We sell propulsion parts from a catalogue to small shops that build paramotors and heavy multirotors.
We need a large brushless motor to turn their propellers.

1. We expect to sell 1,500 a year.
2. It runs from a 12-cell pack, 44.4 V nominal and 50.4 V full, through the customer's own 80 A sensorless three-phase controller. It should turn at about 120 rpm per volt and draw no more than 3,000 W.
3. It must give 3 N m continuously at 2,800 rpm in the propeller's wash, and 6 N m for 60 seconds at up to 4,000 rpm.
4. It must carry 8 kg of thrust continuously and 168 N at peak. Some customers mount the propeller to pull and others to push, so both directions count. Nothing may rub in either.
5. It may be no more than 135 mm across, leads aside. Without a propeller, but with its clamping hardware fitted, it may be no more than 50 mm tall.
6. It may weigh no more than 750 g.
7. It must bolt flat to aircraft arms drilled for any of these patterns: four M4 on a 32 mm circle, four M3 on 30 mm, or four M3 on 50 mm. The M3 patterns stand at 45 degrees to the M4 one. Screws come from the arm's side.
8. It must take propellers with a 10 mm centre hole, four M4 screws on a 23 mm circle and hubs 8 to 11 mm thick.
9. It is used outdoors in showers and dust, from -20 to 40 °C.
10. A hard tug on the leads must not reach the winding.
11. A small shop must be able to open the motor and change its bearings.

**Design reasoning**

**What the propeller asks**

The peak is 6 N m at 4,000 rpm. That is 6 × 419 rad/s = 2,513 W at the shaft, so the 3,000 W limit leaves 487 W for all losses. The continuous point is 3 × 293 = 880 W. Thrust is 168 N along the axis, either way. The torque is large and the speed low, in a body at most 50 mm tall.

One way is a small fast motor with a 4:1 reducer. It would need only 1.5 N m, but at 16,000 rpm, and it puts gears and their lubricant into the height and the service list. I drive the propeller directly.

The next choice is whether the rotor runs inside or outside. My teeth and yoke need 14.8 mm of radius. At the 135 mm limit, with a 2 mm housing, an inner rotor's air gap lies at 67.5 - 2 - 14.8 = 50.7 mm. An outer rotor needs only 5.2 mm from the stator's face outward, which puts the gap at 62.3 mm. Torque goes with the radius squared, so the inner rotor gives about a third less for the same length. An outer ring also holds its magnets in against their own spin. I choose a wound stator inside a turning bell.

I don't need the full diameter. With a stator radius of 53.3 mm and a 10 mm stack, the peak asks for 113 N over 3,350 mm² of gap, or 34 kPa. The base comes out at 117 mm.

**Teeth, poles and copper**

I use 36 teeth and 30 magnets. At 4,000 rpm that is 15 × 66.7 = 1,000 Hz. With 42 poles it would be 1,400 Hz, with more iron loss and more work for the controller. With 24 poles, each magnet would send a quarter more flux round the steel ring behind it. That ring is 1.75 mm thick and already near its limit: half a magnet at about 0.9 T gives 0.9 × 4.3 × 12 / (1.75 × 14.5) = 1.8 T.

The stack is 50 sheets of 0.2 mm electrical steel, thin because of the 1,000 Hz. At 75,000 sheets a year they are stamped. They are bonded together, then coated with 0.2 mm of epoxy to insulate the slots.

The speed per volt sets the turns. A tooth 3.6 mm wide at an estimated 1.75 T carries 63 µWb. Four coils of 22 turns in series give 88 turns, and 88 × 63 µWb × 0.966 × 15 pole pairs = 0.080 V s/rad, or about 119 rpm/V. Three such paths run in parallel in each phase, and the phases are in delta.

Each coil is 0.6 mm enamelled copper, 15 turns in a full layer and 7 beside the shoe. A full second layer would leave only about 0.6 mm between neighbours near the yoke. As it is, 1.5 mm or more stays open for the winding needle and for air.

3 N m takes about 31 A rms, or 6 A in each wire. A coil is 0.71 m long and 43 mΩ cold, so 36 × 6² × 0.043 = 56 W, and the links bring it to about 59 W. If the wash removes 2 W/K, this alone holds the winding about 30 K above the air; warm copper and iron loss add to that. At 6 N m I estimate 65 A rms and 260 W with cold copper. That is a burst: after 60 s a warm winding should stand near 155 °C, so the winding's insulation is class H or better and the controller must end the burst.

The magnets are a 150 °C grade, 8.6 × 12 × 2.2 mm, with 0.5 mm of air gap at their middle.

**Thrust both ways through two thin bearings**

Two shielded 15 × 24 × 5 mm bearings sit in the base's tube, on either side of a step, with 17 mm between their centres. A separate thrust bearing would add height and a part. Peak thrust plus preload is 168 + 29 = 197 N, against a static rating of about 1,250 N. The continuous 8 kg plus preload is 78 + 29 = 107 N, which wears the bearing like about 160 N of radial load. With a dynamic rating of about 2,000 N that gives (2,000 / 160)³ = 1,950 million turns, or 11,600 hours at 2,800 rpm. So I leave the thrust bearing out.

The lower bearing locates the rotor. It is lightly pressed and held with retaining compound. The upper one slides on a wave washer that preloads the pair. Three M3 screws pull a small retainer against the lower inner ring and clamp both inner rings and a spacer against the rotor cap. At 0.6 N m each they give about 3 × 1,000 N. The shaft stops 0.5 mm short of the retainer, so the clamp always closes on the rings.

A pulling propeller loads the cap, the shaft's flange, the screws, the retainer, the lower bearing and then the step. A pushing one is held by the lower ring's bond. If that slips, the rotor sinks about 0.3 mm until the washer lies flat and the upper bearing bears on the step. The retainer then still has 0.3 mm to the aircraft's plate, the hub 0.5 mm to the tube and the flux ring 0.7 mm to the rim.

Torque goes from the magnets through the flux ring and cap to the propeller, and the shaft carries none of it. The reaction is 6 / 0.0385 = 156 N at the stator's seat, taken by the bond and a 2.5 mm key pin.

**Housings that breathe**

Base and rotor cap are 7075-T6 aluminium, turned and milled from bar. At 1,500 a year I don't want a casting tool, and both bearing seats and the stator seat can be cut in one chucking. The base has eight spokes, 8 mm deep, with windows between them. Four are 4 mm wide. The other four hold the M3 screws on the 50 mm circle, where 4 mm would leave only 0.5 mm of metal on each side of the thread. A spoke that split there could let the motor off its arm with the propeller turning, so these are 8 mm wide and leave 2.5 mm. Eight thin blades under the cap draw air in through the windows and throw it out through slots in the cap's rim. The wider spokes leave the inner windows about 2,000 mm² open, still over four times the slots' 460 mm². The cap's roof is closed against rain, and a skirt overlaps the bearing tube by 1.2 mm.

**Getting eighteen wire ends out**

Nine winding paths have eighteen ends, six to each lead. They run round the yoke in a taped bundle laced under the teeth, with its tape 1.6 mm clear of the base. Each set of six is crimped and soldered to a stranded lead of 7.9 mm² and sleeved. The leads pass through a moulded EPDM block. Its ears sit behind the base's rim and the splices seat on steps inside it, so a pull goes into the base.

**Assembly and service**

The lower bearing goes into the base. The stator is wound, spliced and impregnated on the bench, then lowered onto its seat and bonded, and its block snaps into the rim. Spacer, washer and upper bearing follow. The bell is built and balanced separately and lowered in a guide, because the magnets pull hard. The retainer closes the motor from below.

For service the motor comes off its arm, three screws come out, and the rotor draws off. The upper bearing slides out. The lower one must be warmed and pressed out. The magnets pull as hard in a customer's shop and can trap fingers under the bell, so we pack a jack with each motor: a 10 mm plate with an M8 thread in its middle, four M4 × 16 screws that hold it to the base's 32 mm circle, and an M8 × 35 screw. With the retainer off, the M8 screw reaches 35 - 10 = 25 mm past the mounting face and lifts the shaft's end, which starts at 4.3 mm, by 20.7 mm. The magnets are clear of the stack after 11 mm, while the shaft is still in the upper bearing. To close the motor, the screw is first set 3 mm lower, so that the shaft enters the bearing before it lands on the screw. Turning the screw out then lets the rotor down.

**Check against the brief**

1. Volume: the processes suit 1,500 a year; not costed.
2. Supply: 119 rpm/V by calculation. Shaft power plus copper loss is 2,773 W at peak with cold copper and about 2,910 W at 155 °C, which leaves only about 90 W for iron and air drag. Those losses must be worked out before release. The peak takes an estimated 40 V of the 44.4 V, and 65 A rms of the controller's 80 A. To be tested.
3. Torque: both ratings rest on the 2 W/K cooling estimate. To be tested. The peak also needs a controller that ends the burst after 60 s; whether the customers' controllers can is a question for you, and still open.
4. Thrust: met on bearing load, with 197 N at peak against about 1,250 N and 11,600 hours at 8 kg. Met on clearance in both directions: a pull widens the gaps to the base, and a push leaves 0.3 mm even if the bond slips.
5. Size: met. It is 117 mm across, 119 mm over the lead block, where 135 mm is allowed, and 45 mm tall over the clamp screws, where 50 mm is.
6. Mass: met at 645 g of the 750 g. Another 150 mm of lead adds about 32 g.
7. Mounting: all three patterns are there. The M3 holes on 50 mm stand in the four 8 mm spokes, with 2.5 mm of metal on each side of the thread. That pattern used alone is still to be tested.
8. Propeller: met on screws and hub thickness. The M4 × 20 screws packed with the motor pass through a 3 mm clamp plate and enter 6 to 9 mm for hubs of 11 to 8 mm. The M4 × 10 screws fitted at delivery only hold the plate on the boss. The pilot is drawn at 10 mm for the 10 mm centre hole and has no tolerance yet; it needs one that lets it enter.
9. Weather: the motor is open and relies on enamel, resin and coatings. To be tested, as are the bearing fits at -20 °C.
10. Lead pull: to be tested.
11. Service: opening and the upper bearing rest on the packed jack, which isn't in the model yet and is to be tested: that bearing must stay in its seat while the shaft slides out of it. Removal of the lower one is to be tested too. The stator is bonded in, so a burnt winding means a new base with it.

design.py (build123d, millimetres) builds the pieces and their assembly, and ends with product, the parts list, where each made piece names the folder of its shop programs. Its other words: bodies: what moves as one, the first standing still; joins: how the copies of a body hold; joints: a tree, each at 0 in the pose drawn; flexible: thin and springy; cables: drawn only; order: each copy with the way it comes from, and how far; show: about six seconds of the product at work; stands: false if it is held, hung or bolted down; mounted: what a wall, door or bench holds; part_of: the larger machine; in_place: wound, tied or threaded where it sits; yearly: how many are made in a year; spec: the ratings, loads, sizes and flows of such a product; drives: what moves each axis; tools: tool points with their payload; tolerances: datums, sizes and fits that matter, by piece.

FILE: design.py
"""Flat outrunner for a paramotor or heavy multirotor: 36 slots, 30 poles, 12 cells, about 120 rpm/V.

Every made piece is built about the motor's axis: z = 0 is the mounting face, +z points to the propeller.
"""
from math import atan2, cos, degrees, hypot, radians, sin, tan

from build123d import *


# Metric coarse threads: pitch and clearance hole
PITCH = {3: 0.5, 4: 0.7}
CLEARANCE = {3: 3.2, 4: 4.5}
EDGE = 0.3  # broken edges and lead-ins
GLUE = 0.05  # bond line

# Bearings 6802-ZZ with C3 clearance, back to back: the lower one locates the rotor and takes a pulling propeller's thrust.
# The upper one floats on a shallow wave washer, which lies flat on the step to take a pusher's thrust before the rotor can rub.
BEARING_BORE, BEARING_D, BEARING_W = 15, 24, 5
INNER_RING_D, SHIELD_D, OUTER_RING_BORE = 17.9, 20, 21.4
LOWER_BEARING_Z, UPPER_BEARING_Z = 3, 20
UPPER_BEARING_TOP = UPPER_BEARING_Z + BEARING_W
BEARING_SEAT_D = BEARING_D - 0.01  # the middle of M7: the thin ring keeps its clearance in the cold
FLOATING_SEAT_D = BEARING_D + 0.01  # H6, greased
JOURNAL_D = BEARING_BORE - 0.01  # g5: the rotor slides out for service
SHIELD_DEPTH, CRIMP_DEPTH = 0.2, 0.7
WAVE_D, WAVE_BORE, WAVE_T, WAVES, WAVE_SPLIT = 23.8, 21, 0.3, 4, 6  # the split is in degrees
WAVE_FREE, WAVE_FITTED = 1.2, 0.5  # 48 N/mm: a preload of 29 N once the bearings' play is taken up
WAVE_PRESS = 0.1  # its crests stand this far into the step and the ring that they press on
STEP_TOP = UPPER_BEARING_Z - WAVE_FITTED
WAVE_STACK_TOL = 0.03  # on each face of the step and on the spacer's length, which set the washer's room

# Base
BASE_R = 58.5
FACE_R = 39.5  # flat mounting face
CONE_ANGLE = 12
RIM_ROUND = 1
RIM_BORE_R, RIM_Z = 56.5, 10
RIB_Z = 6  # inner face of the outer ribs
CHANNEL_R, CHANNEL_Z = 45, 3.3  # clears the winding's harness
SHOULDER_R = 39.7  # under the stator's yoke
SEAT_BORE_R, SEAT_RELIEF_W = 36.3, 0.8
SPOKE_Z = 8
TUBE_R, STEP_R = 13.4, 11  # bearing tube and the step between the bearings
TUBE_Z = UPPER_BEARING_TOP - 0.3  # clears the hub when the wave washer lies flat
RECESS_CHAMFER = 1
SPOKES, SPOKE_W, RIB_W = 8, 4, 4.8
MOUNT_SPOKE_W = 8  # every other spoke holds an M3 screw on the 50 mm circle
INNER_WINDOW = (19, 35.6)
OUTER_WINDOW = (44.5, 56)
WINDOW_CORNER = 2
# Mounting face for the aircraft's arm: thread, circle, first angle
MOUNTS = [(4, 32, 0), (3, 30, 45), (3, 50, 45)]
MOUNT_HOLES, MOUNT_CHAMFER = 4, 0.1

# Lead exit
LEAD_ANGLE = 45
LEAD_RIB_ANGLE = 12.5  # a rib on each side of the lead window
LEAD_WINDOW_R, LEAD_WINDOW_W, LEAD_WINDOW_CORNER = 47.8, 20.4, 3
BLOCK_W, BLOCK_END, BLOCK_ROUND = 19.6, 60, 2.8
BLOCK_Z, BLOCK_SHOULDER_Z, BLOCK_TOP, NECK_W = 1.5, 8.5, 9.7, 18  # the rim's ends snap over the shoulders, beside the neck
EAR_X, EAR_SPAN = 52.5, 27  # the ears lie on the ribs, behind the rim
LEAD_POCKET_X, LEAD_POCKET = 46.5, (9, 20, 2.5)  # from the channel to the window: length, width, corner
BLOCK_PLAY = 0.1
NOTCH_W, RIM_GAP_W = BLOCK_W + BLOCK_PLAY, NECK_W + BLOCK_PLAY
PHASES, LEAD_PITCH, LEAD_END = 3, 6, 60.7
STRANDS, STRAND_D, FIRST_STRAND = 6, 1.2, 30  # round a seventh
LEAD_D = 3 * STRAND_D
LEAD_START, LEAD_Z = 49, 6.2
LAP, LAP_CIRCLE_R, FERRULE_D = 6, 1.7, 4.4  # six winding wires lie between a lead's strands for this length
SLEEVE_X, SLEEVE_T = 46.5, 0.3  # the sleeve reaches 2.5 past the bare copper
SLEEVE_D, SLEEVE_END = FERRULE_D + 2 * SLEEVE_T, LEAD_START + LAP + SLEEVE_T

# Stator
TEETH, FIRST_TOOTH = 36, 5
EPOXY, COAT_R, BARE_TIP = 0.2, 39.9, 0.1  # insulating coat; the yoke's seat and the shoes' tips stay bare
STATOR_R, COATED_SHOE_X, COATED_SHOE_W, SHOE_CORNER = 53.3, 51.5, 6, 0.4
SHOE_X, SHOE_W = COATED_SHOE_X + EPOXY, COATED_SHOE_W - 2 * EPOXY
STATOR_BORE_R, YOKE_R, TOOTH_W, SLOT_CORNER = 38.5, 40.6, 3.6, 0.2
STACK_Z, SHEETS, SHEET_T = 12, 50, 0.2
STACK_H = SHEETS * SHEET_T
STACK_TOP = STACK_Z + STACK_H
KEY_D, KEY_ANGLE = 2.5, 225  # dowel between seat and yoke
WIRE_D, ENAMEL, WIRE_PITCH = 0.6, 0.03, 0.67  # copper with grade 2 enamel of class 220
WIRE_R = WIRE_D / 2 + ENAMEL
FIRST_TURNS = 15
SECOND_TURNS = 7
TURN_R = 0.8  # the first layer's bend round the tooth's edges
COIL_REACH = TURN_R + WIRE_R  # of the first layer, beyond the stack
TAIL_Z, FINISH_X = 11.6, 43  # ends of a coil

# Harness of links and feeds, taped and laced under the tooth roots
LANES, FEED_ROWS, LANE_PITCH, LINK_Z = 3, 3, 0.7, 10.1
TAIL_TURN, LANE_RAMP, LANE_TURN = 2, 9, 4  # degrees in which a wire leaves its coil, reaches its lane, and turns to its lead
WRAP_BORE_R, WRAP_T, WRAP_CORNER, WRAP_GAP = 41.3, 0.2, 0.5, 28  # open toward the leads by that angle
LANE_R = [WRAP_BORE_R + WRAP_T + (k + 0.5) * LANE_PITCH for k in range(LANES)]
WRAP_R = (WRAP_BORE_R, WRAP_BORE_R + LANES * LANE_PITCH + 2 * WRAP_T)
JUMP_Z = LINK_Z - LANE_PITCH
WRAP_Z = JUMP_Z - (FEED_ROWS + 0.5) * LANE_PITCH - WRAP_T
LACINGS, FIRST_LACING, CORD_D, CORD_CORNER = 9, LEAD_ANGLE + 20, 0.4, 0.5

# Rotor
POLES, AIR_GAP = 30, 0.5
MAGNET_W, MAGNET_T = 8.6, 2.2
MAGNET_Z, MAGNET_H = 11, 12
MAGNET_X = STATOR_R + AIR_GAP
RING_BORE_R = MAGNET_X + MAGNET_T + GLUE
ROTOR_R, RING_TOP = 57.8, 25.5
RING_PRESS = 0.08  # on the diameter
SPIGOT_BORE_R, COMB_H = 54.2, 1.5  # the comb's teeth space the magnets
COMB_GAP, COMB_Z = MAGNET_W + 0.2, MAGNET_Z + MAGNET_H - COMB_H
BLADES, BLADE_W, BLADE_ROOT_R, BLADE_CORNER = 8, 1.2, 20, 1.7
BLADE_Z, BLADE_TIP_R = 25.8, 54
CEILING_Z, ROOF_Z = 29, 30.5
BEVEL_R, BEVEL_Z = 53.5, 29.5
VENT_Z, VENT_H, VENT_PATH_R, VENT_CUTTER_D, VENT_SWEEP = 26.6, 2, 62.5, 25, 12  # air outlets
BOSS_R, BOSS_FOOT_R, BOSS_FOOT_Z, PROP_Z = 15.5, 26, 32, 38
SKIRT_BORE_R, SKIRT_Z = 14, 23.5  # keeps rain off the upper bearing
LAND_H, LAND_D = 0.5, 17.8  # the hub bears on the upper inner ring only
HUB_Z = UPPER_BEARING_TOP + LAND_H
PROP_HOLES, PROP_THREAD, PROP_CIRCLE = 4, 4, 23  # propeller hub 4 x M4 on 23
PROP_TAP_DEPTH, PROP_DRILL_DEPTH = 10, 11.1  # blind; a screw enters 6 at least and 9 at most
PROP_SCREW_L, PROP_HEAD_D, PROP_SOCKET_AF, PROP_SOCKET_H = 10, 7, 3, 2.2  # ISO 4762
PLATE_T, PLATE_BORE = 3, 10.1
ROTOR_ANGLE = 21

# Shaft and its retainer
SEAT_D, SEAT_PRESS, LEAD_IN = 16, 0.04, 1.2  # in the rotor cap
FLANGE_D, FLANGE_Z, FLANGE_T = 17.6, PROP_Z - 1.5, 1.4  # takes the thrust from the rotor cap
FLANGE_RECESS_D = FLANGE_D + 0.2
PILOT_D, PILOT_TOP = 10, PROP_Z + 2.8  # centres the propeller
RELIEF_W, RELIEF_DEPTH = 1.1, 0.2
THROUGH_D = 3
SHAFT_BORE, HOLLOW_D, HOLLOW_Z = 3.5, 8, 14
RETAINER_D = 17.5
RETAINER_Z = 0.6  # turns clear of the aircraft's plate
RETAINER_PILOT_D, RETAINER_TOP = BEARING_BORE - 0.1, LOWER_BEARING_Z + 0.8  # centres it in the inner ring
CLAMP_GAP = 0.5  # the shaft ends short of the retainer; tolerances take 0.44 of this at most
SHAFT_Z = RETAINER_TOP + CLAMP_GAP
END_THREAD, END_CIRCLE, END_SCREWS, SHAFT_ANGLE = 3, 10, 3, 18
END_SCREW_L, END_TAP_DEPTH, END_DRILL_DEPTH = 8, 6, 8
HEAD_D, SINK_D, SOCKET_AF, SOCKET_H = 5.8, 6, 2, 1.2  # DIN 7991 M3, whose head is 6 at the most
SPACER_D, SPACER_BORE = 17.6, BEARING_BORE + 0.1
SPACER_Z = LOWER_BEARING_Z + BEARING_W
COLLAR_D, COLLAR_Z, COLLAR_W = 2 * STEP_R - 0.4, 13, 2  # keeps the spacer within 0.2 of the axis while the shaft is out

UP = (Align.CENTER, Align.CENTER, Align.MIN)
QUARTER = 4 / 3 * tan(radians(90 / 4))  # a Bezier's handles for a quarter circle, over its radius
DRILL_POINT = tan(radians(20))  # height of a carbide drill's point over its radius


def polar(r, angle):
    return r * cos(radians(angle)), r * sin(radians(angle))


def cone_z(r):
    """Height of the base's outer face at that radius."""
    return max(r - FACE_R, 0) * tan(radians(CONE_ANGLE))


def window(radii, start, end, corner, inset=0):
    """The opening between two radial bars, each given as (angle, width); inset makes it smaller all round."""
    with BuildSketch() as opening:
        Polygon((0, 0), polar(2 * radii[1], start[0]), polar(2 * radii[1], end[0]), align=None)
        Circle(radii[1] - inset, mode=Mode.INTERSECT)
        Circle(radii[0] + inset, mode=Mode.SUBTRACT)
        for angle, width in (start, end):
            Rectangle(4 * radii[1], width + 2 * inset, rotation=angle, mode=Mode.SUBTRACT)
        if corner > inset:
            fillet(opening.vertices(), corner - inset)
    return opening.sketch


def inner_windows(inset=0):
    """One between each two spokes, which are narrow and wide in turn."""
    spokes = [(k * 360 / SPOKES, MOUNT_SPOKE_W if k % 2 else SPOKE_W) for k in range(SPOKES + 1)]
    return [window(INNER_WINDOW, a, b, WINDOW_CORNER, inset) for a, b in zip(spokes, spokes[1:])]


def outer_windows(inset=0):
    """Six full windows, and a short one on each side of the leads."""
    ribs = [LEAD_ANGLE + k * 360 / SPOKES for k in range(1, SPOKES)]
    ribs = [LEAD_ANGLE + LEAD_RIB_ANGLE, *ribs, LEAD_ANGLE + 360 - LEAD_RIB_ANGLE]
    return [window(OUTER_WINDOW, (a, RIB_W), (b, RIB_W), WINDOW_CORNER, inset) for a, b in zip(ribs, ribs[1:])]


def lead_window(inset=0):
    with BuildSketch() as opening:
        Rectangle(BASE_R, LEAD_WINDOW_W - 2 * inset, align=(Align.MIN, Align.CENTER))
        Circle(OUTER_WINDOW[1] - inset, mode=Mode.INTERSECT)
        Circle(LEAD_WINDOW_R + inset, mode=Mode.SUBTRACT)
        if LEAD_WINDOW_CORNER > inset:
            fillet(opening.vertices(), LEAD_WINDOW_CORNER - inset)
    return opening.sketch


def lead_pocket(inset=0):
    length, width, corner = LEAD_POCKET
    with BuildSketch() as pocket:
        with Locations((LEAD_POCKET_X, 0)):
            Rectangle(length - 2 * inset, width - 2 * inset)
        if corner > inset:
            fillet(pocket.vertices(), corner - inset)
    return pocket.sketch


def blade_pocket(inset=0):
    return window((BLADE_ROOT_R, BLADE_TIP_R), (0, BLADE_W), (360 / BLADES, BLADE_W), BLADE_CORNER, inset)


def corners(sketch, *points):
    """The corners of a turned section that lie at these (r, z)."""
    return [sketch.vertices().sort_by_distance((r, z, 0))[0] for r, z in points]


def make_base():
    seat_r, bore_r, floating_r = STATOR_BORE_R - GLUE, BEARING_SEAT_D / 2, FLOATING_SEAT_D / 2
    lead_plane = Plane.XY.rotated((0, 0, LEAD_ANGLE))
    with BuildPart() as base:
        with BuildSketch(Plane.XZ) as section:
            Polygon((bore_r, 0), (FACE_R, 0), (BASE_R, cone_z(BASE_R)), (BASE_R, RIM_Z), (RIM_BORE_R, RIM_Z),
                    (RIM_BORE_R, RIB_Z), (CHANNEL_R, RIB_Z), (CHANNEL_R, CHANNEL_Z), (SHOULDER_R, CHANNEL_Z),
                    (SHOULDER_R, STACK_Z), (seat_r, STACK_Z), (seat_r, STACK_TOP), (SEAT_BORE_R, STACK_TOP),
                    (SEAT_BORE_R, SPOKE_Z), (TUBE_R, SPOKE_Z), (TUBE_R, TUBE_Z), (floating_r, TUBE_Z),
                    (floating_r, STEP_TOP), (STEP_R, STEP_TOP), (STEP_R, SPACER_Z), (bore_r, SPACER_Z), align=None)
            with Locations((seat_r, STACK_Z)):
                Rectangle(2 * RELIEF_DEPTH, SEAT_RELIEF_W, align=(Align.CENTER, Align.MIN), mode=Mode.SUBTRACT)
            fillet(corners(section, (BASE_R, cone_z(BASE_R))), RIM_ROUND)
            chamfer(corners(section, (bore_r, 0)), RECESS_CHAMFER)
            chamfer(corners(section, (floating_r, TUBE_Z), (seat_r, STACK_TOP), (BASE_R, RIM_Z)), EDGE)
        revolve(axis=Axis.Z)
        # Cooling windows, their edges broken on the mounting side
        inner, outer = inner_windows(), outer_windows()
        with BuildSketch():
            add(inner)
            add(outer)
        extrude(amount=RIM_Z, mode=Mode.SUBTRACT)
        flat = base.faces().sort_by(Axis.Z)[0]
        cone = base.faces().filter_by(GeomType.CONE).sort_by(SortBy.AREA)[-1]
        rims = [w for face in (flat, cone) for w in face.wires() if hypot(*list(w.bounding_box().center())[:2]) > bore_r]
        chamfer([e for w in rims for e in w.edges()], EDGE)
        # Lead window, the notch that seats the block, the narrower gap by which it drops in, and the way to it from the channel
        exit_window, exit_pocket = lead_window(), lead_pocket()
        with BuildSketch(lead_plane):
            add(exit_window)
        extrude(amount=RIM_Z, mode=Mode.SUBTRACT)
        with Locations(lead_plane * Pos(BASE_R, 0, 0)):
            Box(2 * (BASE_R - LEAD_WINDOW_R - LEAD_WINDOW_CORNER), NOTCH_W, BLOCK_SHOULDER_Z, align=UP, mode=Mode.SUBTRACT)
            Box(2 * (BASE_R - LEAD_WINDOW_R - LEAD_WINDOW_CORNER), RIM_GAP_W, RIM_Z, align=UP, mode=Mode.SUBTRACT)
        with BuildSketch(lead_plane.offset(CHANNEL_Z)):
            add(exit_pocket)
        extrude(amount=RIB_Z - CHANNEL_Z, mode=Mode.SUBTRACT)
        # Half of the key pin's hole
        with Locations((*polar(STATOR_BORE_R, KEY_ANGLE), STACK_Z)):
            Cylinder(KEY_D / 2 + GLUE, STACK_H, align=UP, mode=Mode.SUBTRACT)
        for thread, circle, angle in MOUNTS:
            with Locations(Plane((0, 0, 0), (1, 0, 0), (0, 0, -1))), PolarLocations(circle / 2, MOUNT_HOLES, -angle):
                CounterSinkHole(thread / 2, thread / 2 + MOUNT_CHAMFER, SPOKE_Z, counter_sink_angle=90)
    return base.part


def core_outline():
    half_pitch = 180 / TEETH
    with BuildSketch() as tooth:
        Polygon((0, 0), polar(STATOR_R, -half_pitch), polar(STATOR_R, half_pitch), align=None)
        Circle(YOKE_R, mode=Mode.INTERSECT)
        with Locations((STATOR_BORE_R, 0)):
            Rectangle(SHOE_X - STATOR_BORE_R, TOOTH_W, align=(Align.MIN, Align.CENTER))
        with Locations((SHOE_X, 0)):
            Rectangle(SHOE_W, SHOE_W, align=(Align.MIN, Align.CENTER))
        Circle(STATOR_R, mode=Mode.INTERSECT)
        fillet([v for v in tooth.vertices() if abs(abs(v.Y) - SHOE_W / 2) < 0.01], SHOE_CORNER)
        fillet([v for v in tooth.vertices() if abs(abs(v.Y) - TOOTH_W / 2) < 0.01], SLOT_CORNER)
    with BuildSketch() as outline:
        with PolarLocations(0, TEETH, FIRST_TOOTH):
            add(tooth.sketch)
        Circle(STATOR_BORE_R, mode=Mode.SUBTRACT)
        with Locations(polar(STATOR_BORE_R, KEY_ANGLE)):
            Circle(KEY_D / 2 + GLUE, mode=Mode.SUBTRACT)
    return outline.sketch


def make_lamination():
    with BuildPart() as lamination:
        extrude(core_outline(), amount=SHEET_T)
    return lamination.part


def make_core_coat():
    """Epoxy on the bonded stack: it covers both ends and lines the slots."""
    height, core = STACK_H + 2 * EPOXY, core_outline()
    with BuildSketch() as shoe:
        with Locations((COATED_SHOE_X, 0)):
            Rectangle(COATED_SHOE_W, COATED_SHOE_W, align=(Align.MIN, Align.CENTER))
        Circle(STATOR_R - BARE_TIP, mode=Mode.INTERSECT)
        fillet(shoe.vertices(), EPOXY)
    with BuildPart() as tooth:
        with BuildSketch(Plane.YZ.offset(YOKE_R)):
            with Locations((0, STACK_Z + STACK_H / 2)):
                RectangleRounded(TOOTH_W + 2 * EPOXY, height, EPOXY)
        extrude(amount=COATED_SHOE_X - YOKE_R)
        with BuildSketch(Plane.XY.offset(STACK_Z - EPOXY)):
            add(shoe.sketch)
        extrude(amount=height)
    with BuildPart() as coat:
        with BuildSketch(Plane.XY.offset(STACK_Z - EPOXY)):
            Circle(YOKE_R + EPOXY)
            Circle(COAT_R, mode=Mode.SUBTRACT)
        extrude(amount=height)
        with PolarLocations(0, TEETH, FIRST_TOOTH):
            add(tooth.part)
        with BuildSketch(Plane.XY.offset(STACK_Z)):
            add(core)
        extrude(amount=STACK_H, mode=Mode.SUBTRACT)
    return coat.part


def coil_legs():
    """(x, y) of each straight run through a slot, for a tooth that lies along x, from the start tail to the finish tail.

    The first layer runs out to the shoe, the second comes part of the way back, and the last run lies near the yoke.
    """
    last_x, step = COATED_SHOE_X - WIRE_R, WIRE_PITCH / 2
    first_y = TOOTH_W / 2 + EPOXY + WIRE_R
    second_y = first_y + WIRE_PITCH
    first = [(last_x - (2 * FIRST_TURNS - k) * step, first_y if k % 2 else -first_y) for k in range(2 * FIRST_TURNS)]
    second = [(last_x - (k + 1) * step, second_y if k % 2 else -second_y) for k in range(1, 2 * SECOND_TURNS - 1)]
    return [*first, (last_x, -second_y), *second, (FINISH_X, second_y)]


def end_turns():
    """Each crossing of the tooth's end, over the top and under the bottom in turn: from which leg, to which, and its bends' radius."""
    legs = coil_legs()
    return [(a, b, TURN_R if k < 2 * FIRST_TURNS else TURN_R + WIRE_PITCH) for k, (a, b) in enumerate(zip(legs, legs[1:]))]


def make_coil():
    """The turns lie flat and square on the tooth, and step along it in their corners; only the last crosses aslant."""
    turns = end_turns()
    start, finish = Vector(*turns[0][0], TAIL_Z), Vector(*turns[-1][1], TAIL_Z)
    with BuildPart() as coil:
        with BuildLine() as path:
            here = start
            for k, (a, b, radius) in enumerate(turns):
                z, out = (STACK_Z, Vector(0, 0, -radius)) if k % 2 else (STACK_TOP, Vector(0, 0, radius))
                leaves, enters = Vector(*a, z), Vector(*b, z)
                step = Vector(0 if k == len(turns) - 1 else (b[0] - a[0]) / 2, 0, 0)
                across = (enters - leaves - 2 * step).normalized() * radius
                flat = Line(leaves + out + across + step, enters + out - across - step)
                Line(here, leaves)
                Bezier(leaves, leaves + QUARTER * out, flat @ 0 - QUARTER * across, flat @ 0)
                Bezier(flat @ 1, flat @ 1 + QUARTER * across, enters + QUARTER * out, enters)
                here = enters
            Line(here, finish)
        with BuildSketch(Plane(start)):
            Circle(WIRE_D / 2)
        sweep(path=path.wire())
    return coil.part


def make_harness_wrap():
    """Tape folded round the bundle, which the lacing draws up to the coils' ends; the coils' tails come in over its inner edge."""
    (inner, outer), top = WRAP_R, STACK_Z - COIL_REACH
    with BuildPart() as wrap:
        with BuildSketch(Plane.XZ.rotated((0, 0, WRAP_GAP / 2))) as section:
            Polygon((inner, WRAP_Z), (outer, WRAP_Z), (outer, top), (outer - WRAP_T, top), (outer - WRAP_T, WRAP_Z + WRAP_T),
                    (inner + WRAP_T, WRAP_Z + WRAP_T), (inner + WRAP_T, JUMP_Z), (inner, JUMP_Z), align=None)
            fillet(section.vertices().group_by(Axis.Y)[1], WRAP_CORNER - WRAP_T)
            fillet(section.vertices().group_by(Axis.Y)[0], WRAP_CORNER)
        revolve(axis=Axis.Z, revolution_arc=360 - WRAP_GAP)
    return wrap.part


def make_lacing():
    """A loop round a tooth that lies along x: down one slot inside the harness, under it, and up the next slot outside it."""
    inside, outside = polar(WRAP_R[0] - CORD_D / 2, 180 / TEETH), polar(WRAP_R[1] + CORD_D / 2, -180 / TEETH)
    bottom, top = WRAP_Z - CORD_D / 2, STACK_TOP + COIL_REACH + CORD_D / 2
    with BuildPart() as lacing:
        with BuildLine() as loop:
            FilletPolyline((*inside, bottom), (*outside, bottom), (*outside, top), (*inside, top), radius=CORD_CORNER, close=True)
        with BuildSketch(Plane(loop.wire() @ 0, z_dir=loop.wire() % 0)):
            Circle(CORD_D / 2)
        sweep(path=loop.wire())
    return lacing.part


def make_lead_block():
    with BuildPart() as block:
        with BuildSketch(Plane.YZ.offset(BLOCK_END)) as section:
            with Locations((0, BLOCK_Z)):
                Rectangle(BLOCK_W, BLOCK_SHOULDER_Z - BLOCK_Z, align=(Align.CENTER, Align.MIN))
            fillet(section.vertices().group_by(Axis.Y)[0], BLOCK_ROUND)
            with Locations((0, BLOCK_SHOULDER_Z)):
                Rectangle(NECK_W, BLOCK_TOP - BLOCK_SHOULDER_Z, align=(Align.CENTER, Align.MIN))
        extrude(amount=CHANNEL_R - BLOCK_END)
        # The inner end follows the window
        with BuildSketch() as plan:
            Rectangle(BLOCK_END + 1, BLOCK_W + 2 * BLOCK_PLAY, align=(Align.MIN, Align.CENTER))
            Circle(LEAD_WINDOW_R + BLOCK_PLAY, mode=Mode.SUBTRACT)
            fillet(plan.vertices().group_by(Axis.X)[0], LEAD_WINDOW_CORNER)
        extrude(amount=RIM_Z, mode=Mode.INTERSECT)
        # The ears take a pull on the leads, outward or toward the aircraft
        with BuildSketch(Plane.XY.offset(RIB_Z)):
            with Locations((EAR_X, 0)):
                Rectangle(BLOCK_END - EAR_X, EAR_SPAN, align=(Align.MIN, Align.CENTER))
            Circle(RIM_BORE_R - BLOCK_PLAY, mode=Mode.INTERSECT)
        extrude(amount=BLOCK_TOP - RIB_Z)
        # A hole for each lead, and a socket for its splice, which seats on the step between them
        for d, end in ((LEAD_D, BLOCK_END), (SLEEVE_D, SLEEVE_END)):
            with BuildSketch(Plane.YZ.offset(end)):
                with Locations((0, LEAD_Z)), GridLocations(LEAD_PITCH, 0, PHASES, 1):
                    Circle(d / 2)
            extrude(amount=CHANNEL_R - end, mode=Mode.SUBTRACT)
    return block.part


def make_phase_lead():
    """Seven strands along x, soldered together."""
    with BuildPart() as lead:
        with BuildSketch(Plane.YZ):
            Circle(STRAND_D / 2 - 0.01)
            with PolarLocations(STRAND_D, STRANDS, FIRST_STRAND):
                Circle(STRAND_D / 2 - 0.01)
        extrude(amount=LEAD_END - LEAD_START)
        with BuildSketch(Plane.YZ):
            Circle(LAP_CIRCLE_R - WIRE_R)  # the solder between them
        extrude(amount=BLOCK_END - LEAD_START)
    return lead.part


def make_ferrule():
    """As crimped round a lead and its six winding wires, along x from the lead's inner end."""
    with BuildPart() as ferrule:
        with BuildSketch(Plane.YZ):
            Circle(FERRULE_D / 2)
            Circle(LEAD_D / 2, mode=Mode.SUBTRACT)
            with PolarLocations(LAP_CIRCLE_R, STRANDS):
                Circle(WIRE_R, mode=Mode.SUBTRACT)
        extrude(amount=LAP)
    return ferrule.part


def make_splice_sleeve():
    """As shrunk over the ferrule and down onto the lead; its lining melts and seals the mouth round the wires."""
    with BuildPart() as sleeve:
        with BuildSketch(Plane.YZ.offset(SLEEVE_X - LEAD_START)):
            Circle(SLEEVE_D / 2)
            Circle(LEAD_D / 2, mode=Mode.SUBTRACT)
        extrude(amount=SLEEVE_END - SLEEVE_X)
        with BuildSketch(Plane.YZ.offset(LAP)):
            Circle((FERRULE_D + GLUE) / 2)
        extrude(amount=SLEEVE_X - SLEEVE_END, mode=Mode.SUBTRACT)
    return sleeve.part


def make_rotor_cap():
    spigot_r, recess_r = RING_BORE_R + RING_PRESS / 2, FLANGE_RECESS_D / 2
    with BuildPart() as cap:
        with BuildSketch(Plane.XZ) as section:
            Polygon((SEAT_D / 2, UPPER_BEARING_TOP), (LAND_D / 2, UPPER_BEARING_TOP), (LAND_D / 2, HUB_Z), (SKIRT_BORE_R, HUB_Z),
                    (SKIRT_BORE_R, SKIRT_Z), (BOSS_R, SKIRT_Z), (BOSS_R, BLADE_Z),
                    (SPIGOT_BORE_R, BLADE_Z), (SPIGOT_BORE_R, COMB_Z), (spigot_r, COMB_Z), (spigot_r, RING_TOP),
                    (ROTOR_R, RING_TOP), (ROTOR_R, BEVEL_Z), (BEVEL_R, ROOF_Z), (BOSS_FOOT_R, ROOF_Z), (BOSS_R, BOSS_FOOT_Z),
                    (BOSS_R, PROP_Z), (recess_r, PROP_Z), (recess_r, FLANGE_Z), (SEAT_D / 2, FLANGE_Z), align=None)
            chamfer(corners(section, (spigot_r, COMB_Z), (BOSS_R, PROP_Z), (SEAT_D / 2, FLANGE_Z)), EDGE)
        revolve(axis=Axis.Z)
        # The pockets leave eight fan blades, which spring from a ring round the hub
        pocket = blade_pocket()
        with BuildSketch(Plane.XY.offset(BLADE_Z)):
            with PolarLocations(0, BLADES):
                add(pocket)
        extrude(amount=CEILING_Z - BLADE_Z, mode=Mode.SUBTRACT)
        # An air outlet from each pocket
        with BuildSketch(Plane.XY.offset(VENT_Z)):
            for k in range(BLADES):
                with BuildLine(mode=Mode.PRIVATE) as sweep_line:
                    CenterArc((0, 0), VENT_PATH_R, (k + 0.5) * 360 / BLADES - VENT_SWEEP / 2, VENT_SWEEP)
                SlotArc(sweep_line.wire(), VENT_CUTTER_D)
        extrude(amount=VENT_H, mode=Mode.SUBTRACT)
        # A gap in the comb for each magnet
        with Locations((0, 0, COMB_Z)), PolarLocations(RING_BORE_R, POLES):
            Box(4 * MAGNET_T, COMB_GAP, COMB_H, align=UP, mode=Mode.SUBTRACT)
        # The propeller's holes are blind, so that no screw, water or threadlocker reaches the bearing
        with Locations((0, 0, PROP_Z)), PolarLocations(PROP_CIRCLE / 2, PROP_HOLES):
            Hole(PROP_THREAD / 2, PROP_TAP_DEPTH)
            Hole((PROP_THREAD - PITCH[PROP_THREAD]) / 2, PROP_DRILL_DEPTH)
    return cap.part


def make_flux_ring():
    with BuildPart() as ring:
        with BuildSketch(Plane.XZ) as section:
            with Locations((RING_BORE_R, MAGNET_Z)):
                Rectangle(ROTOR_R - RING_BORE_R, RING_TOP - MAGNET_Z, align=(Align.MIN, Align.MIN))
            chamfer(corners(section, (RING_BORE_R, RING_TOP), (ROTOR_R, RING_TOP), (ROTOR_R, MAGNET_Z)), EDGE)
        revolve(axis=Axis.Z)
    return ring.part


def make_magnet():
    """Flat toward the air gap, ground to the flux ring's bore behind."""
    with BuildPart() as magnet:
        with BuildSketch(Plane.XY.offset(MAGNET_Z)):
            with Locations((MAGNET_X, 0)):
                Rectangle(2 * MAGNET_T, MAGNET_W, align=(Align.MIN, Align.CENTER))
            Circle(RING_BORE_R - GLUE, mode=Mode.INTERSECT)
        extrude(amount=MAGNET_H)
    return magnet.part


def make_shaft():
    journal_r, seat_r, flange_top = JOURNAL_D / 2, (SEAT_D + SEAT_PRESS) / 2, FLANGE_Z + FLANGE_T
    relief_r, relief_z = SEAT_D / 2 - RELIEF_DEPTH, FLANGE_Z - RELIEF_W
    with BuildPart() as shaft:
        with BuildSketch(Plane.XZ) as section:
            Polygon((SHAFT_BORE / 2, SHAFT_Z), (journal_r, SHAFT_Z), (journal_r, HUB_Z + EDGE), (seat_r, HUB_Z + EDGE + LEAD_IN),
                    (seat_r, relief_z), (relief_r, relief_z), (relief_r, FLANGE_Z), (FLANGE_D / 2, FLANGE_Z),
                    (FLANGE_D / 2, flange_top), (PILOT_D / 2, flange_top), (PILOT_D / 2, PILOT_TOP), (HOLLOW_D / 2, PILOT_TOP),
                    (HOLLOW_D / 2, HOLLOW_Z), (SHAFT_BORE / 2, HOLLOW_Z - (HOLLOW_D - SHAFT_BORE) / 2 * DRILL_POINT), align=None)
            chamfer(corners(section, (journal_r, SHAFT_Z), (PILOT_D / 2, PILOT_TOP)), EDGE)
        revolve(axis=Axis.Z)
        core_r = (END_THREAD - PITCH[END_THREAD]) / 2
        with Locations((0, 0, SHAFT_Z)), PolarLocations(END_CIRCLE / 2, END_SCREWS):
            Cylinder(END_THREAD / 2, END_TAP_DEPTH, align=UP, mode=Mode.SUBTRACT)
            Cylinder(core_r, END_DRILL_DEPTH, align=UP, mode=Mode.SUBTRACT)
    return shaft.part


def make_retainer():
    """Bears on the lower inner ring only: its screws clamp both inner rings and the spacer against the rotor cap."""
    with BuildPart() as retainer:
        with Locations((0, 0, RETAINER_Z)):
            Cylinder(RETAINER_D / 2, LOWER_BEARING_Z - RETAINER_Z, align=UP)
            Cylinder(RETAINER_PILOT_D / 2, RETAINER_TOP - RETAINER_Z, align=UP)
        chamfer(retainer.edges().filter_by(GeomType.CIRCLE).sort_by(Axis.Z)[-1], EDGE)
        Hole(THROUGH_D / 2)
        with Locations(Plane((0, 0, RETAINER_Z), (1, 0, 0), (0, 0, -1))), PolarLocations(END_CIRCLE / 2, END_SCREWS):
            CounterSinkHole(CLEARANCE[END_THREAD] / 2, SINK_D / 2, counter_sink_angle=90)
    return retainer.part


def make_spacer():
    bore_r, collar_r = SPACER_BORE / 2, COLLAR_D / 2
    with BuildPart() as spacer:
        with BuildSketch(Plane.XZ) as section:
            Polygon((bore_r, SPACER_Z), (SPACER_D / 2, SPACER_Z), (SPACER_D / 2, UPPER_BEARING_Z), (bore_r, UPPER_BEARING_Z), align=None)
            with Locations((bore_r, COLLAR_Z)):
                Rectangle(collar_r - bore_r, COLLAR_W, align=(Align.MIN, Align.MIN))
            chamfer(corners(section, (bore_r, SPACER_Z), (bore_r, UPPER_BEARING_Z), (collar_r, COLLAR_Z), (collar_r, COLLAR_Z + COLLAR_W)), EDGE)
        revolve(axis=Axis.Z)
    return spacer.part


def make_clamp_plate():
    """Goes over the propeller's hub; without one it is parked on the boss."""
    with BuildPart() as plate:
        with BuildSketch(Plane.XZ) as section:
            bore_r, top = PLATE_BORE / 2, PROP_Z + PLATE_T
            Polygon((bore_r, PROP_Z), (BOSS_R, PROP_Z), (BOSS_R, top), (bore_r, top), align=None)
            chamfer(corners(section, (bore_r, PROP_Z), (BOSS_R, PROP_Z), (BOSS_R, top)), EDGE)
        revolve(axis=Axis.Z)
        with Locations((0, 0, top)), PolarLocations(PROP_CIRCLE / 2, PROP_HOLES):
            Hole(CLEARANCE[PROP_THREAD] / 2)
    return plate.part


def make_inner_ring():
    with BuildPart() as ring:
        Cylinder(INNER_RING_D / 2, BEARING_W, align=UP)
        Hole(BEARING_BORE / 2)
    return ring.part


def make_outer_ring():
    """With its two shields, each crimped into a groove."""
    with BuildPart() as ring:
        with BuildSketch(Plane.XZ) as section:
            with Locations((INNER_RING_D / 2 + 0.05, 0)):
                Rectangle((BEARING_D - INNER_RING_D) / 2 - 0.05, BEARING_W, align=(Align.MIN, Align.MIN))
            chamfer(section.vertices().group_by(Axis.X)[-1], EDGE)
            with Locations((0, 0), (0, BEARING_W)):
                Rectangle(OUTER_RING_BORE, 2 * SHIELD_DEPTH, mode=Mode.SUBTRACT)
            with Locations(*[((SHIELD_D + OUTER_RING_BORE) / 4, z) for z in (0, BEARING_W)]):
                Rectangle((OUTER_RING_BORE - SHIELD_D) / 2, 2 * CRIMP_DEPTH, mode=Mode.SUBTRACT)
        revolve(axis=Axis.Z)
    return ring.part


def make_wave_washer():
    """A split ring, as fitted on a step at z = 0."""
    rise, steps = WAVE_FITTED + 2 * WAVE_PRESS - WAVE_T, 12 * WAVES
    angles = [WAVE_SPLIT / 2 + (360 - WAVE_SPLIT) * k / steps for k in range(steps + 1)]
    heights = [rise * (1 - sin(radians(WAVES * angle))) / 2 - WAVE_PRESS for angle in angles]
    with BuildPart() as washer:
        with BuildLine(mode=Mode.PRIVATE):
            rims = [Spline([(*polar(d / 2, angle), z) for angle, z in zip(angles, heights)]) for d in (WAVE_BORE, WAVE_D)]
        extrude(Face.make_surface_from_curves(rims[0].edge(), rims[1].edge()), amount=WAVE_T, dir=(0, 0, 1))
    return washer.part


def make_key_pin():
    with BuildPart() as pin:
        Cylinder(KEY_D / 2, STACK_H, align=UP)
        chamfer(pin.edges().filter_by(GeomType.CIRCLE), KEY_D / 10)
    return pin.part


def make_end_screw():
    """DIN 7991: the head's top is at z = 0."""
    r, rim = END_THREAD / 2, (SINK_D - HEAD_D) / 2
    with BuildPart() as screw:
        with BuildSketch(Plane.XZ) as section:
            Polygon((0, 0), (0, -END_SCREW_L), (r, -END_SCREW_L), (r, r - SINK_D / 2), (HEAD_D / 2, -rim), (HEAD_D / 2, 0), align=None)
            chamfer(corners(section, (r, -END_SCREW_L)), EDGE)
        revolve(axis=Axis.Z)
        with BuildSketch():
            RegularPolygon(SOCKET_AF / 2, 6, major_radius=False)
        extrude(amount=-SOCKET_H, mode=Mode.SUBTRACT)
    return screw.part


def make_propeller_screw():
    """ISO 4762: the head bears at z = 0."""
    with BuildPart() as screw:
        Cylinder(PROP_HEAD_D / 2, PROP_THREAD, align=UP)
        with Locations((0, 0, -PROP_SCREW_L)):
            Cylinder(PROP_THREAD / 2, PROP_SCREW_L, align=UP)
        rings = screw.edges().filter_by(GeomType.CIRCLE).sort_by(Axis.Z)
        chamfer([rings[0], rings[-1]], PROP_THREAD / 10)
        with BuildSketch(Plane.XY.offset(PROP_THREAD)):
            RegularPolygon(PROP_SOCKET_AF / 2, 6, major_radius=False)
        extrude(amount=-PROP_SOCKET_H, mode=Mode.SUBTRACT)
    return screw.part


MOTOR = Location((0, 0, BASE_R), (-90, 0, 0))
ROTOR = MOTOR * Rot(0, 0, ROTOR_ANGLE)
SHAFT = MOTOR * Rot(0, 0, SHAFT_ANGLE)
LEADS = MOTOR * Rot(0, 0, LEAD_ANGLE)


def point(x, y, z):
    """A point of the motor, in the product's frame."""
    return [x, z, BASE_R - y]


def way(x, y, z):
    return [x, z, -y]


def tail(tooth, end):
    """Radius and angle of a coil's start (S) or finish (F)."""
    x, y = coil_legs()[0 if end == "S" else -1]
    return hypot(x, y), FIRST_TOOTH + tooth * 360 / TEETH + degrees(atan2(y, x))


def along(r, angle, z, sense):
    """A point of a wire that runs round the yoke."""
    return ["stator", point(*polar(r, angle), z), way(*polar(sense, angle + 90), 0)]


def lane(r, start, end, z):
    steps = max(round(abs(end - start) / 10), 1)
    return [along(r, start + (end - start) * k / steps, z, 1 if end > start else -1) for k in range(steps + 1)]


def leave(coil_end, sense):
    """Down out of the slot and into the wrap."""
    r, angle = tail(*coil_end)
    return [["stator", point(*polar(r, angle), TAIL_Z), way(0, 0, -1)], along(max(r, LANE_R[0]), angle + sense * TAIL_TURN, LINK_Z, sense)]


def link(first, second, phase):
    """From one coil to the next: close under a neighbour, else along the phase's own lane."""
    start, end = tail(*first)[1], tail(*second)[1]
    between = lane(LANE_R[phase], start + LANE_RAMP, end - LANE_RAMP, JUMP_Z) if second[0] > first[0] + 1 else []
    enter = [[body, at, [-v for v in heading]] for body, at, heading in reversed(leave(second, -1))]
    return [*leave(first, 1), *between, *enter]


def from_leads(coil_end):
    """The angle from the leads to a coil's end, the short way round."""
    return (tail(*coil_end)[1] - LEAD_ANGLE + 180) % 360 - 180


def feed(coil_end, lead, groove, place):
    """From a coil along its place in the bundle, through the sleeve and the whole length of the ferrule."""
    row, column = divmod(place, LANES)
    dy, dz = polar(LAP_CIRCLE_R, groove * 360 / STRANDS)
    y, start = (lead - 1) * LEAD_PITCH + dy, from_leads(coil_end)
    goal = degrees(atan2(y, LANE_R[column]))
    sense, between = 1 if goal > start else -1, []
    if abs(goal - start) > LANE_RAMP + LANE_TURN:
        z = JUMP_Z - (FEED_ROWS - row) * LANE_PITCH
        between = lane(LANE_R[column], LEAD_ANGLE + start + sense * LANE_RAMP, LEAD_ANGLE + goal - sense * LANE_TURN, z)
    lap = [["stator", list((LEADS * Pos(x, y, LEAD_Z + dz)).position), way(*polar(1, LEAD_ANGLE), 0)] for x in (SLEEVE_X, LEAD_START, LEAD_START + LAP - WIRE_R)]
    return [*leave(coil_end, sense), *between, *lap]


# Winding AabBCcaABbcC, three times round. Each third holds one path of four coils for each phase:
# (tooth, the end at which the current enters). The phases are in delta: A from U to V, B from V to W, C from W to U.
PATHS = [[(0, "S"), (1, "F"), (6, "F"), (7, "S")], [(2, "F"), (3, "S"), (8, "S"), (9, "F")], [(4, "S"), (5, "F"), (10, "F"), (11, "S")]]


def winding_links():
    wires, feeds = [], []
    for third in range(3):
        for phase, path in enumerate(PATHS):
            ins = [(tooth + third * TEETH // 3, end) for tooth, end in path]
            outs = [(tooth, "F" if end == "S" else "S") for tooth, end in ins]
            wires += [link(a, b, phase) for a, b in zip(outs, ins[1:])]
            feeds += [(ins[0], phase, third), (outs[-1], (phase + 1) % PHASES, third + 3)]
    # Up to ten feeds come from each side; those from farthest away lie at the bottom of the bundle
    feeds.sort(key=lambda wire: from_leads(wire[0]))
    return wires + [feed(*wire, min(k, len(feeds) - 1 - k)) for k, wire in enumerate(feeds)]

if __name__ == "__main__":
    lamination, coil, magnet, lead = make_lamination(), make_coil(), make_magnet(), make_phase_lead()
    lacing, ferrule, sleeve = make_lacing(), make_ferrule(), make_splice_sleeve()
    inner_ring, outer_ring = make_inner_ring(), make_outer_ring()
    end_screw, propeller_screw = make_end_screw(), make_propeller_screw()
    sheets = [MOTOR * Pos(0, 0, STACK_Z + k * SHEET_T) for k in range(SHEETS)]
    poles = [ROTOR * place for place in PolarLocations(0, POLES)]
    splices = [LEADS * Pos(LEAD_START, k * LEAD_PITCH, LEAD_Z) for k in (-1, 0, 1)]
    bearings = [MOTOR * Pos(0, 0, z) for z in (LOWER_BEARING_Z, UPPER_BEARING_Z)]
    assembly = Compound(children=[
        MOTOR * make_base(),  # Base-1
        *[place * lamination for place in sheets],  # Lamination
        MOTOR * make_core_coat(),  # Core coat-1
        MOTOR * Pos(*polar(STATOR_BORE_R, KEY_ANGLE), STACK_Z) * make_key_pin(),  # Key pin-1
        *[MOTOR * place * coil for place in PolarLocations(0, TEETH, FIRST_TOOTH)],  # Coil
        LEADS * make_harness_wrap(),  # Harness wrap-1
        *[MOTOR * place * lacing for place in PolarLocations(0, LACINGS, FIRST_LACING)],  # Lacing
        LEADS * make_lead_block(),  # Lead block-1
        *[place * lead for place in splices],  # Phase lead
        *[place * ferrule for place in splices],  # Ferrule
        *[place * sleeve for place in splices],  # Splice sleeve
        *[place * outer_ring for place in bearings],  # Bearing outer ring
        *[place * inner_ring for place in bearings],  # Bearing inner ring
        MOTOR * make_spacer(),  # Spacer-1
        MOTOR * Pos(0, 0, STEP_TOP) * make_wave_washer(),  # Wave washer-1
        SHAFT * make_shaft(),  # Shaft-1
        SHAFT * make_retainer(),  # Retainer-1
        *[SHAFT * place * Location((0, 0, RETAINER_Z), (180, 0, 0)) * end_screw for place in PolarLocations(END_CIRCLE / 2, END_SCREWS)],  # End screw
        ROTOR * make_rotor_cap(),  # Rotor cap-1
        ROTOR * make_flux_ring(),  # Flux ring-1
        *[place * magnet for place in poles[0::2]],  # North magnet
        *[place * magnet for place in poles[1::2]],  # South magnet
        ROTOR * make_clamp_plate(),  # Clamp plate-1
        *[ROTOR * place * Pos(0, 0, PROP_Z + PLATE_T) * propeller_screw for place in PolarLocations(PROP_CIRCLE / 2, PROP_HOLES)],  # Propeller screw
    ])


def copies(name, count):
    return [f"{name}-{k + 1}" for k in range(count)]


STACK = copies("Lamination", SHEETS)
COILS, PHASE_LEADS = copies("Coil", TEETH), copies("Phase lead", PHASES)
TIES, FERRULES, SLEEVES = copies("Lacing", LACINGS), copies("Ferrule", PHASES), copies("Splice sleeve", PHASES)
LACED = [COILS[((FIRST_LACING - FIRST_TOOTH) * TEETH // 360 + k * TEETH // LACINGS) % TEETH] for k in range(LACINGS)]
MAGNETS = copies("North magnet", POLES // 2) + copies("South magnet", POLES // 2)
FROM_PROPELLER, FROM_MOUNT, FROM_LEADS = [0, 1, 0], [0, -1, 0], way(*polar(1, LEAD_ANGLE), 0)
MAGNET = {"finish": "#303032 paint", "material": "NdFeB", "grams": 1.6}
BEARING = {"bought": "shielded ball bearing 6802-ZZ C3, 15 x 24 x 5, greased", "finish": "blackened steel", "material": "bearing steel 100Cr6"}

product = {
    "name": "Outrunner motor for paramotors and heavy drones, 36 slots, 30 poles",
    "yearly": 1500,
    "pieces": {
        "Base": {"folder": "base", "material": "aluminium 7075-T6", "finish": "black anodised"},
        "Lamination": {"folder": "lamination", "material": "electrical steel M270-35A", "finish": "steel"},
        # The powder is bought; it is sprayed on the bonded stack, fused at 180 C and tested at 500 V
        "Core coat": {"bought": "insulating epoxy resin powder, class H, green", "finish": "#163a12 plastic", "material": "resin", "grams": 5},
        "Key pin": {"bought": f"ISO2338 {KEY_D}x{STACK_H:g}"},
        # A needle winder lays the limp enamelled wire on its tooth, between yoke and shoe; resin then bonds it there and makes it stiff
        "Coil": {"folder": "coil", "material": "copper", "finish": "copper", "flexible": True},
        "Harness wrap": {"bought": "adhesive glass cloth tape 9 x 0.2, class H", "finish": "black fabric", "material": "glass cloth", "grams": 0.6},
        "Lacing": {"bought": "aramid lacing cord 0.4, class H", "finish": "black fabric", "material": "aramid cord", "grams": 0.01},
        "Lead block": {"folder": "lead_block", "material": "rubber EPDM", "finish": "black rubber"},
        "Ferrule": {"bought": f"tinned copper crimp splice for 10 mm2, {LAP} long", "finish": "tin", "material": "copper", "grams": 0.2},
        "Splice sleeve": {"bought": "adhesive-lined heat-shrink tube 6/2, 600 V, 175 C", "finish": "black plastic", "material": "PVDF", "grams": 0.1},
        # The leads end just outside the block; on the aircraft they run on for some 150, sleeved, to bullet plugs
        "Phase lead": {"bought": "stranded copper wire 8 AWG (7 x 1.2), 80 A", "finish": "copper", "material": "copper", "grams": 1},
        "Bearing outer ring": {**BEARING},
        "Bearing inner ring": {**BEARING},
        "Spacer": {"folder": "spacer", "material": "stainless steel 303", "finish": "stainless steel"},
        "Wave washer": {"bought": f"bearing preload wave spring washer {WAVE_BORE} x {WAVE_D} x {WAVE_T}, {WAVE_FREE} free, 34 N at {WAVE_FITTED}, preset flat",
                        "finish": "stainless steel", "material": "stainless spring steel 301", "grams": 0.2, "flexible": True},
        "Shaft": {"folder": "shaft", "material": "stainless steel 420", "finish": "stainless steel"},
        "Retainer": {"folder": "retainer", "material": "aluminium 7075-T6", "finish": "black anodised"},
        "End screw": {"bought": "countersunk socket screw DIN 7991 M3x8, 10.9, with locking patch", "finish": "blackened steel", "material": "alloy steel 42CrMo4", "grams": 0.5,
                      "threads": [{"male": True, "d": END_THREAD, "pitch": PITCH[END_THREAD], "from": [0, 0, (END_THREAD - SINK_D) / 2], "to": [0, 0, -END_SCREW_L]}]},
        "Rotor cap": {"folder": "rotor_cap", "material": "aluminium 7075-T6", "finish": "black anodised"},
        "Flux ring": {"folder": "flux_ring", "material": "structural steel S355", "finish": "black paint"},
        "North magnet": {"bought": "NdFeB N45SH rotor magnet 8.6 x 12 x 2.2, 150 C, north inward", **MAGNET},
        "South magnet": {"bought": "NdFeB N45SH rotor magnet 8.6 x 12 x 2.2, 150 C, south inward", **MAGNET},
        "Clamp plate": {"folder": "clamp_plate", "material": "aluminium 6061-T6", "finish": "black anodised"},
        # These hold the parked plate. The flight set in the box is 4 x ISO 4762 M4x20, for hubs 8 to 11 thick; other hubs take
        # their thickness + 9 to 12 (M4x16 for 4 to 7, M4x25 for 13 to 16). They go in with threadlocker
        "Propeller screw": {"bought": f"ISO4762 M{PROP_THREAD}x{PROP_SCREW_L}", "finish": "blackened steel"},
    },
    "bodies": {
        "stator": ["Base-1"],
        "rotor": ["Rotor cap-1", "Flux ring-1", *MAGNETS, "Shaft-1", *copies("Bearing inner ring", 2), "Spacer-1",
                  "Retainer-1", *copies("End screw", END_SCREWS), "Clamp plate-1", *copies("Propeller screw", PROP_HOLES)],
    },
    "joins": [
        *[[a, b, "glue"] for a, b in zip(STACK, STACK[1:])],  # bonding varnish, cured under heat
        *[[sheet, "Base-1", "glue"] for sheet in STACK[round(SEAT_RELIEF_W / SHEET_T):-1]],  # retaining compound
        *[["Core coat-1", sheet, "glue"] for sheet in (STACK[0], STACK[-1])],  # fused on
        *[[name, "Core coat-1", "glue"] for name in COILS],  # the laced stator is dipped in class H resin and baked
        *[[name, coil, "glue"] for name, coil in zip(TIES, LACED)],
        *[[name, "Harness wrap-1", "tie"] for name in TIES],
        *[[ferrule, lead, "crimp"] for ferrule, lead in zip(FERRULES, PHASE_LEADS)],  # and then filled with solder
        *[[sleeve, ferrule, "glue"] for sleeve, ferrule in zip(SLEEVES, FERRULES)],  # its melted lining
        ["Key pin-1", "Base-1", "glue"],
        ["Lead block-1", "Base-1", "snap"],
        ["Lead block-1", "Base-1", "glue"],
        *[[name, "Lead block-1", "glue"] for name in PHASE_LEADS],
        # The light press goes slack in the hot aluminium, so retaining compound keeps the locating ring from creeping
        ["Bearing outer ring-1", "Base-1", "press"],
        ["Shaft-1", "Rotor cap-1", "press"],
        ["Flux ring-1", "Rotor cap-1", "press"],  # pressed and bonded
        *[[name, "Flux ring-1", "glue"] for name in MAGNETS],
    ],
    "joints": [{"name": "spin", "type": "hinge", "on": "stator", "moves": "rotor", "at": point(0, 0, STACK_Z + STACK_H / 2), "axis": FROM_PROPELLER}],
    # 88 turns a phase give 0.08 V s/rad between two leads: 3 N m takes 31 A rms and 6 N m 65 A rms; 4,000 rpm at 6 N m takes 40 V.
    # The cold copper loses 59 W at 3 N m, which it holds for good at 70 C, and 260 W at 6 N m. That peak is a burst, which the controller
    # ends after 60 s: in the propeller's wash (2 W/K at least) a warm winding is then at 155 C. Enamel is class 220, coat and resin class H.
    "drives": [{"joint": "spin", "by": ["Coil-1", "North magnet-1"], "rated": 3, "peak": 6, "speed": 24000}],
    "tools": [{"on": "Rotor cap-1", "at": point(0, 0, PROP_Z), "payload_kg": 8}],  # sustained thrust
    # Supply: one rail, 44.4 V (50.4 V full) and 70 A at the most, from a 12-cell pack through a sensorless 80 A controller.
    # Pack, fuse, master switch, arming and controller belong to the aircraft. U, V and W reach Phase lead-1, -2 and -3.
    # Six winding wires are stripped, lapped and crimped to each lead; each carries 12.5 A rms at the peak. There is no brake, encoder or sensor.
    # The links are the coils' own wire, run on unbroken; they lie in the taped bundle that is laced to the stator, 1.5 or more clear of the base.
    "cables": [{"d": WIRE_D, "finish": "copper", "through": wire} for wire in winding_links()],
    "order": [
        {"put": ["Base-1"]},
        {"put": ["Bearing outer ring-1", "Bearing inner ring-1"], "from": FROM_MOUNT, "travel": 15},
        # The winding is finished on the bench: wound, taped, laced, spliced and impregnated, with its block slid on last
        {"group": "wound stator", "steps": [
            {"put": STACK[:1]},
            *[{"put": [sheet], "from": FROM_PROPELLER, "travel": 5} for sheet in STACK[1:]],
            {"put": ["Core coat-1"], "in_place": "poured"},
            {"put": COILS, "in_place": "wound"},
            {"put": ["Harness wrap-1"], "in_place": "wound"},
            {"put": TIES, "in_place": "tied"},
            {"put": PHASE_LEADS, "from": FROM_LEADS, "travel": 20},
            {"put": FERRULES, "from": FROM_LEADS, "travel": 20},
            {"put": SLEEVES, "from": FROM_LEADS, "travel": 20},
            {"put": ["Lead block-1"], "from": FROM_LEADS, "travel": 20},
        ]},
        {"put": ["@wound stator"], "from": FROM_PROPELLER, "travel": 30},
        {"put": ["Key pin-1"], "from": FROM_PROPELLER, "travel": 20},
        {"put": ["Spacer-1"], "from": FROM_PROPELLER, "travel": 25},
        {"put": ["Wave washer-1"], "from": FROM_PROPELLER, "travel": 15},
        {"put": ["Bearing outer ring-2", "Bearing inner ring-2"], "from": FROM_PROPELLER, "travel": 15},
        {"group": "bell", "steps": [
            {"put": ["Rotor cap-1"]},
            {"put": ["Shaft-1"], "from": FROM_PROPELLER, "travel": 40},
            {"put": ["Flux ring-1"], "from": FROM_MOUNT, "travel": 30},
            {"put": MAGNETS, "from": FROM_MOUNT, "travel": 25},
        ]},
        # The bell is balanced with putty, then lowered in a guide against its magnets' pull
        {"put": ["@bell"], "from": FROM_PROPELLER, "travel": 35},
        {"put": ["Retainer-1"], "from": FROM_MOUNT, "travel": 10},
        {"put": copies("End screw", END_SCREWS), "from": FROM_MOUNT, "travel": 15},  # 0.6 N m each
        {"put": ["Clamp plate-1"], "from": FROM_PROPELLER, "travel": 10},
        {"put": copies("Propeller screw", PROP_HOLES), "from": FROM_PROPELLER, "travel": 15},
    ],
    "tolerances": {
        "Base": {"general": "ISO 2768-mK", "datums": [[SEAT_BORE_R, 0, 0], [BEARING_SEAT_D / 2, 0, LOWER_BEARING_Z]],
                 "features": [{"at": [BEARING_SEAT_D / 2, 0, LOWER_BEARING_Z], "size": "JS7"},
                              *[{"at": [STEP_R + EDGE, 0, z], "place": WAVE_STACK_TOL} for z in (SPACER_Z, STEP_TOP)]]},
        "Spacer": {"general": "ISO 2768-mK", "datums": [[SPACER_D / 2 - EDGE, 0, SPACER_Z], [SPACER_BORE / 2, 0, COLLAR_Z]],
                   "features": [{"at": [SPACER_D / 2 - EDGE, 0, UPPER_BEARING_Z], "place": WAVE_STACK_TOL}]},
    },
    "show": [{"move": {"spin": 180}, "seconds": 1.5}, {"move": {"spin": 1260}, "seconds": 3, "steady": True}, {"move": {"spin": 1440}, "seconds": 1.5}],
    "stands": False,
    "mounted": ["Base-1"],
    "part_of": "paramotor or multirotor",
    "spec": {
        "size": [2 * BASE_R, None, 2 * BASE_R],
        "grams": 645,
        "volts": 44.4,
        "watts": 3000,
        "mates": [["Base-1", f"PCD {circle}"] for _, circle, _ in MOUNTS] + [["Rotor cap-1", f"PCD {PROP_CIRCLE}"]],
        "loads": [{"on": "Rotor cap-1", "newtons": 168, "way": FROM_PROPELLER, "at": point(0, 0, PROP_Z)},  # 17.1 kg of thrust
                  {"on": "Rotor cap-1", "newtons": 168, "way": FROM_MOUNT, "at": point(0, 0, PROP_Z)},  # the same from a pusher, as on a paramotor
                  {"joint": "spin", "newton_metres": 6}],
    },
}
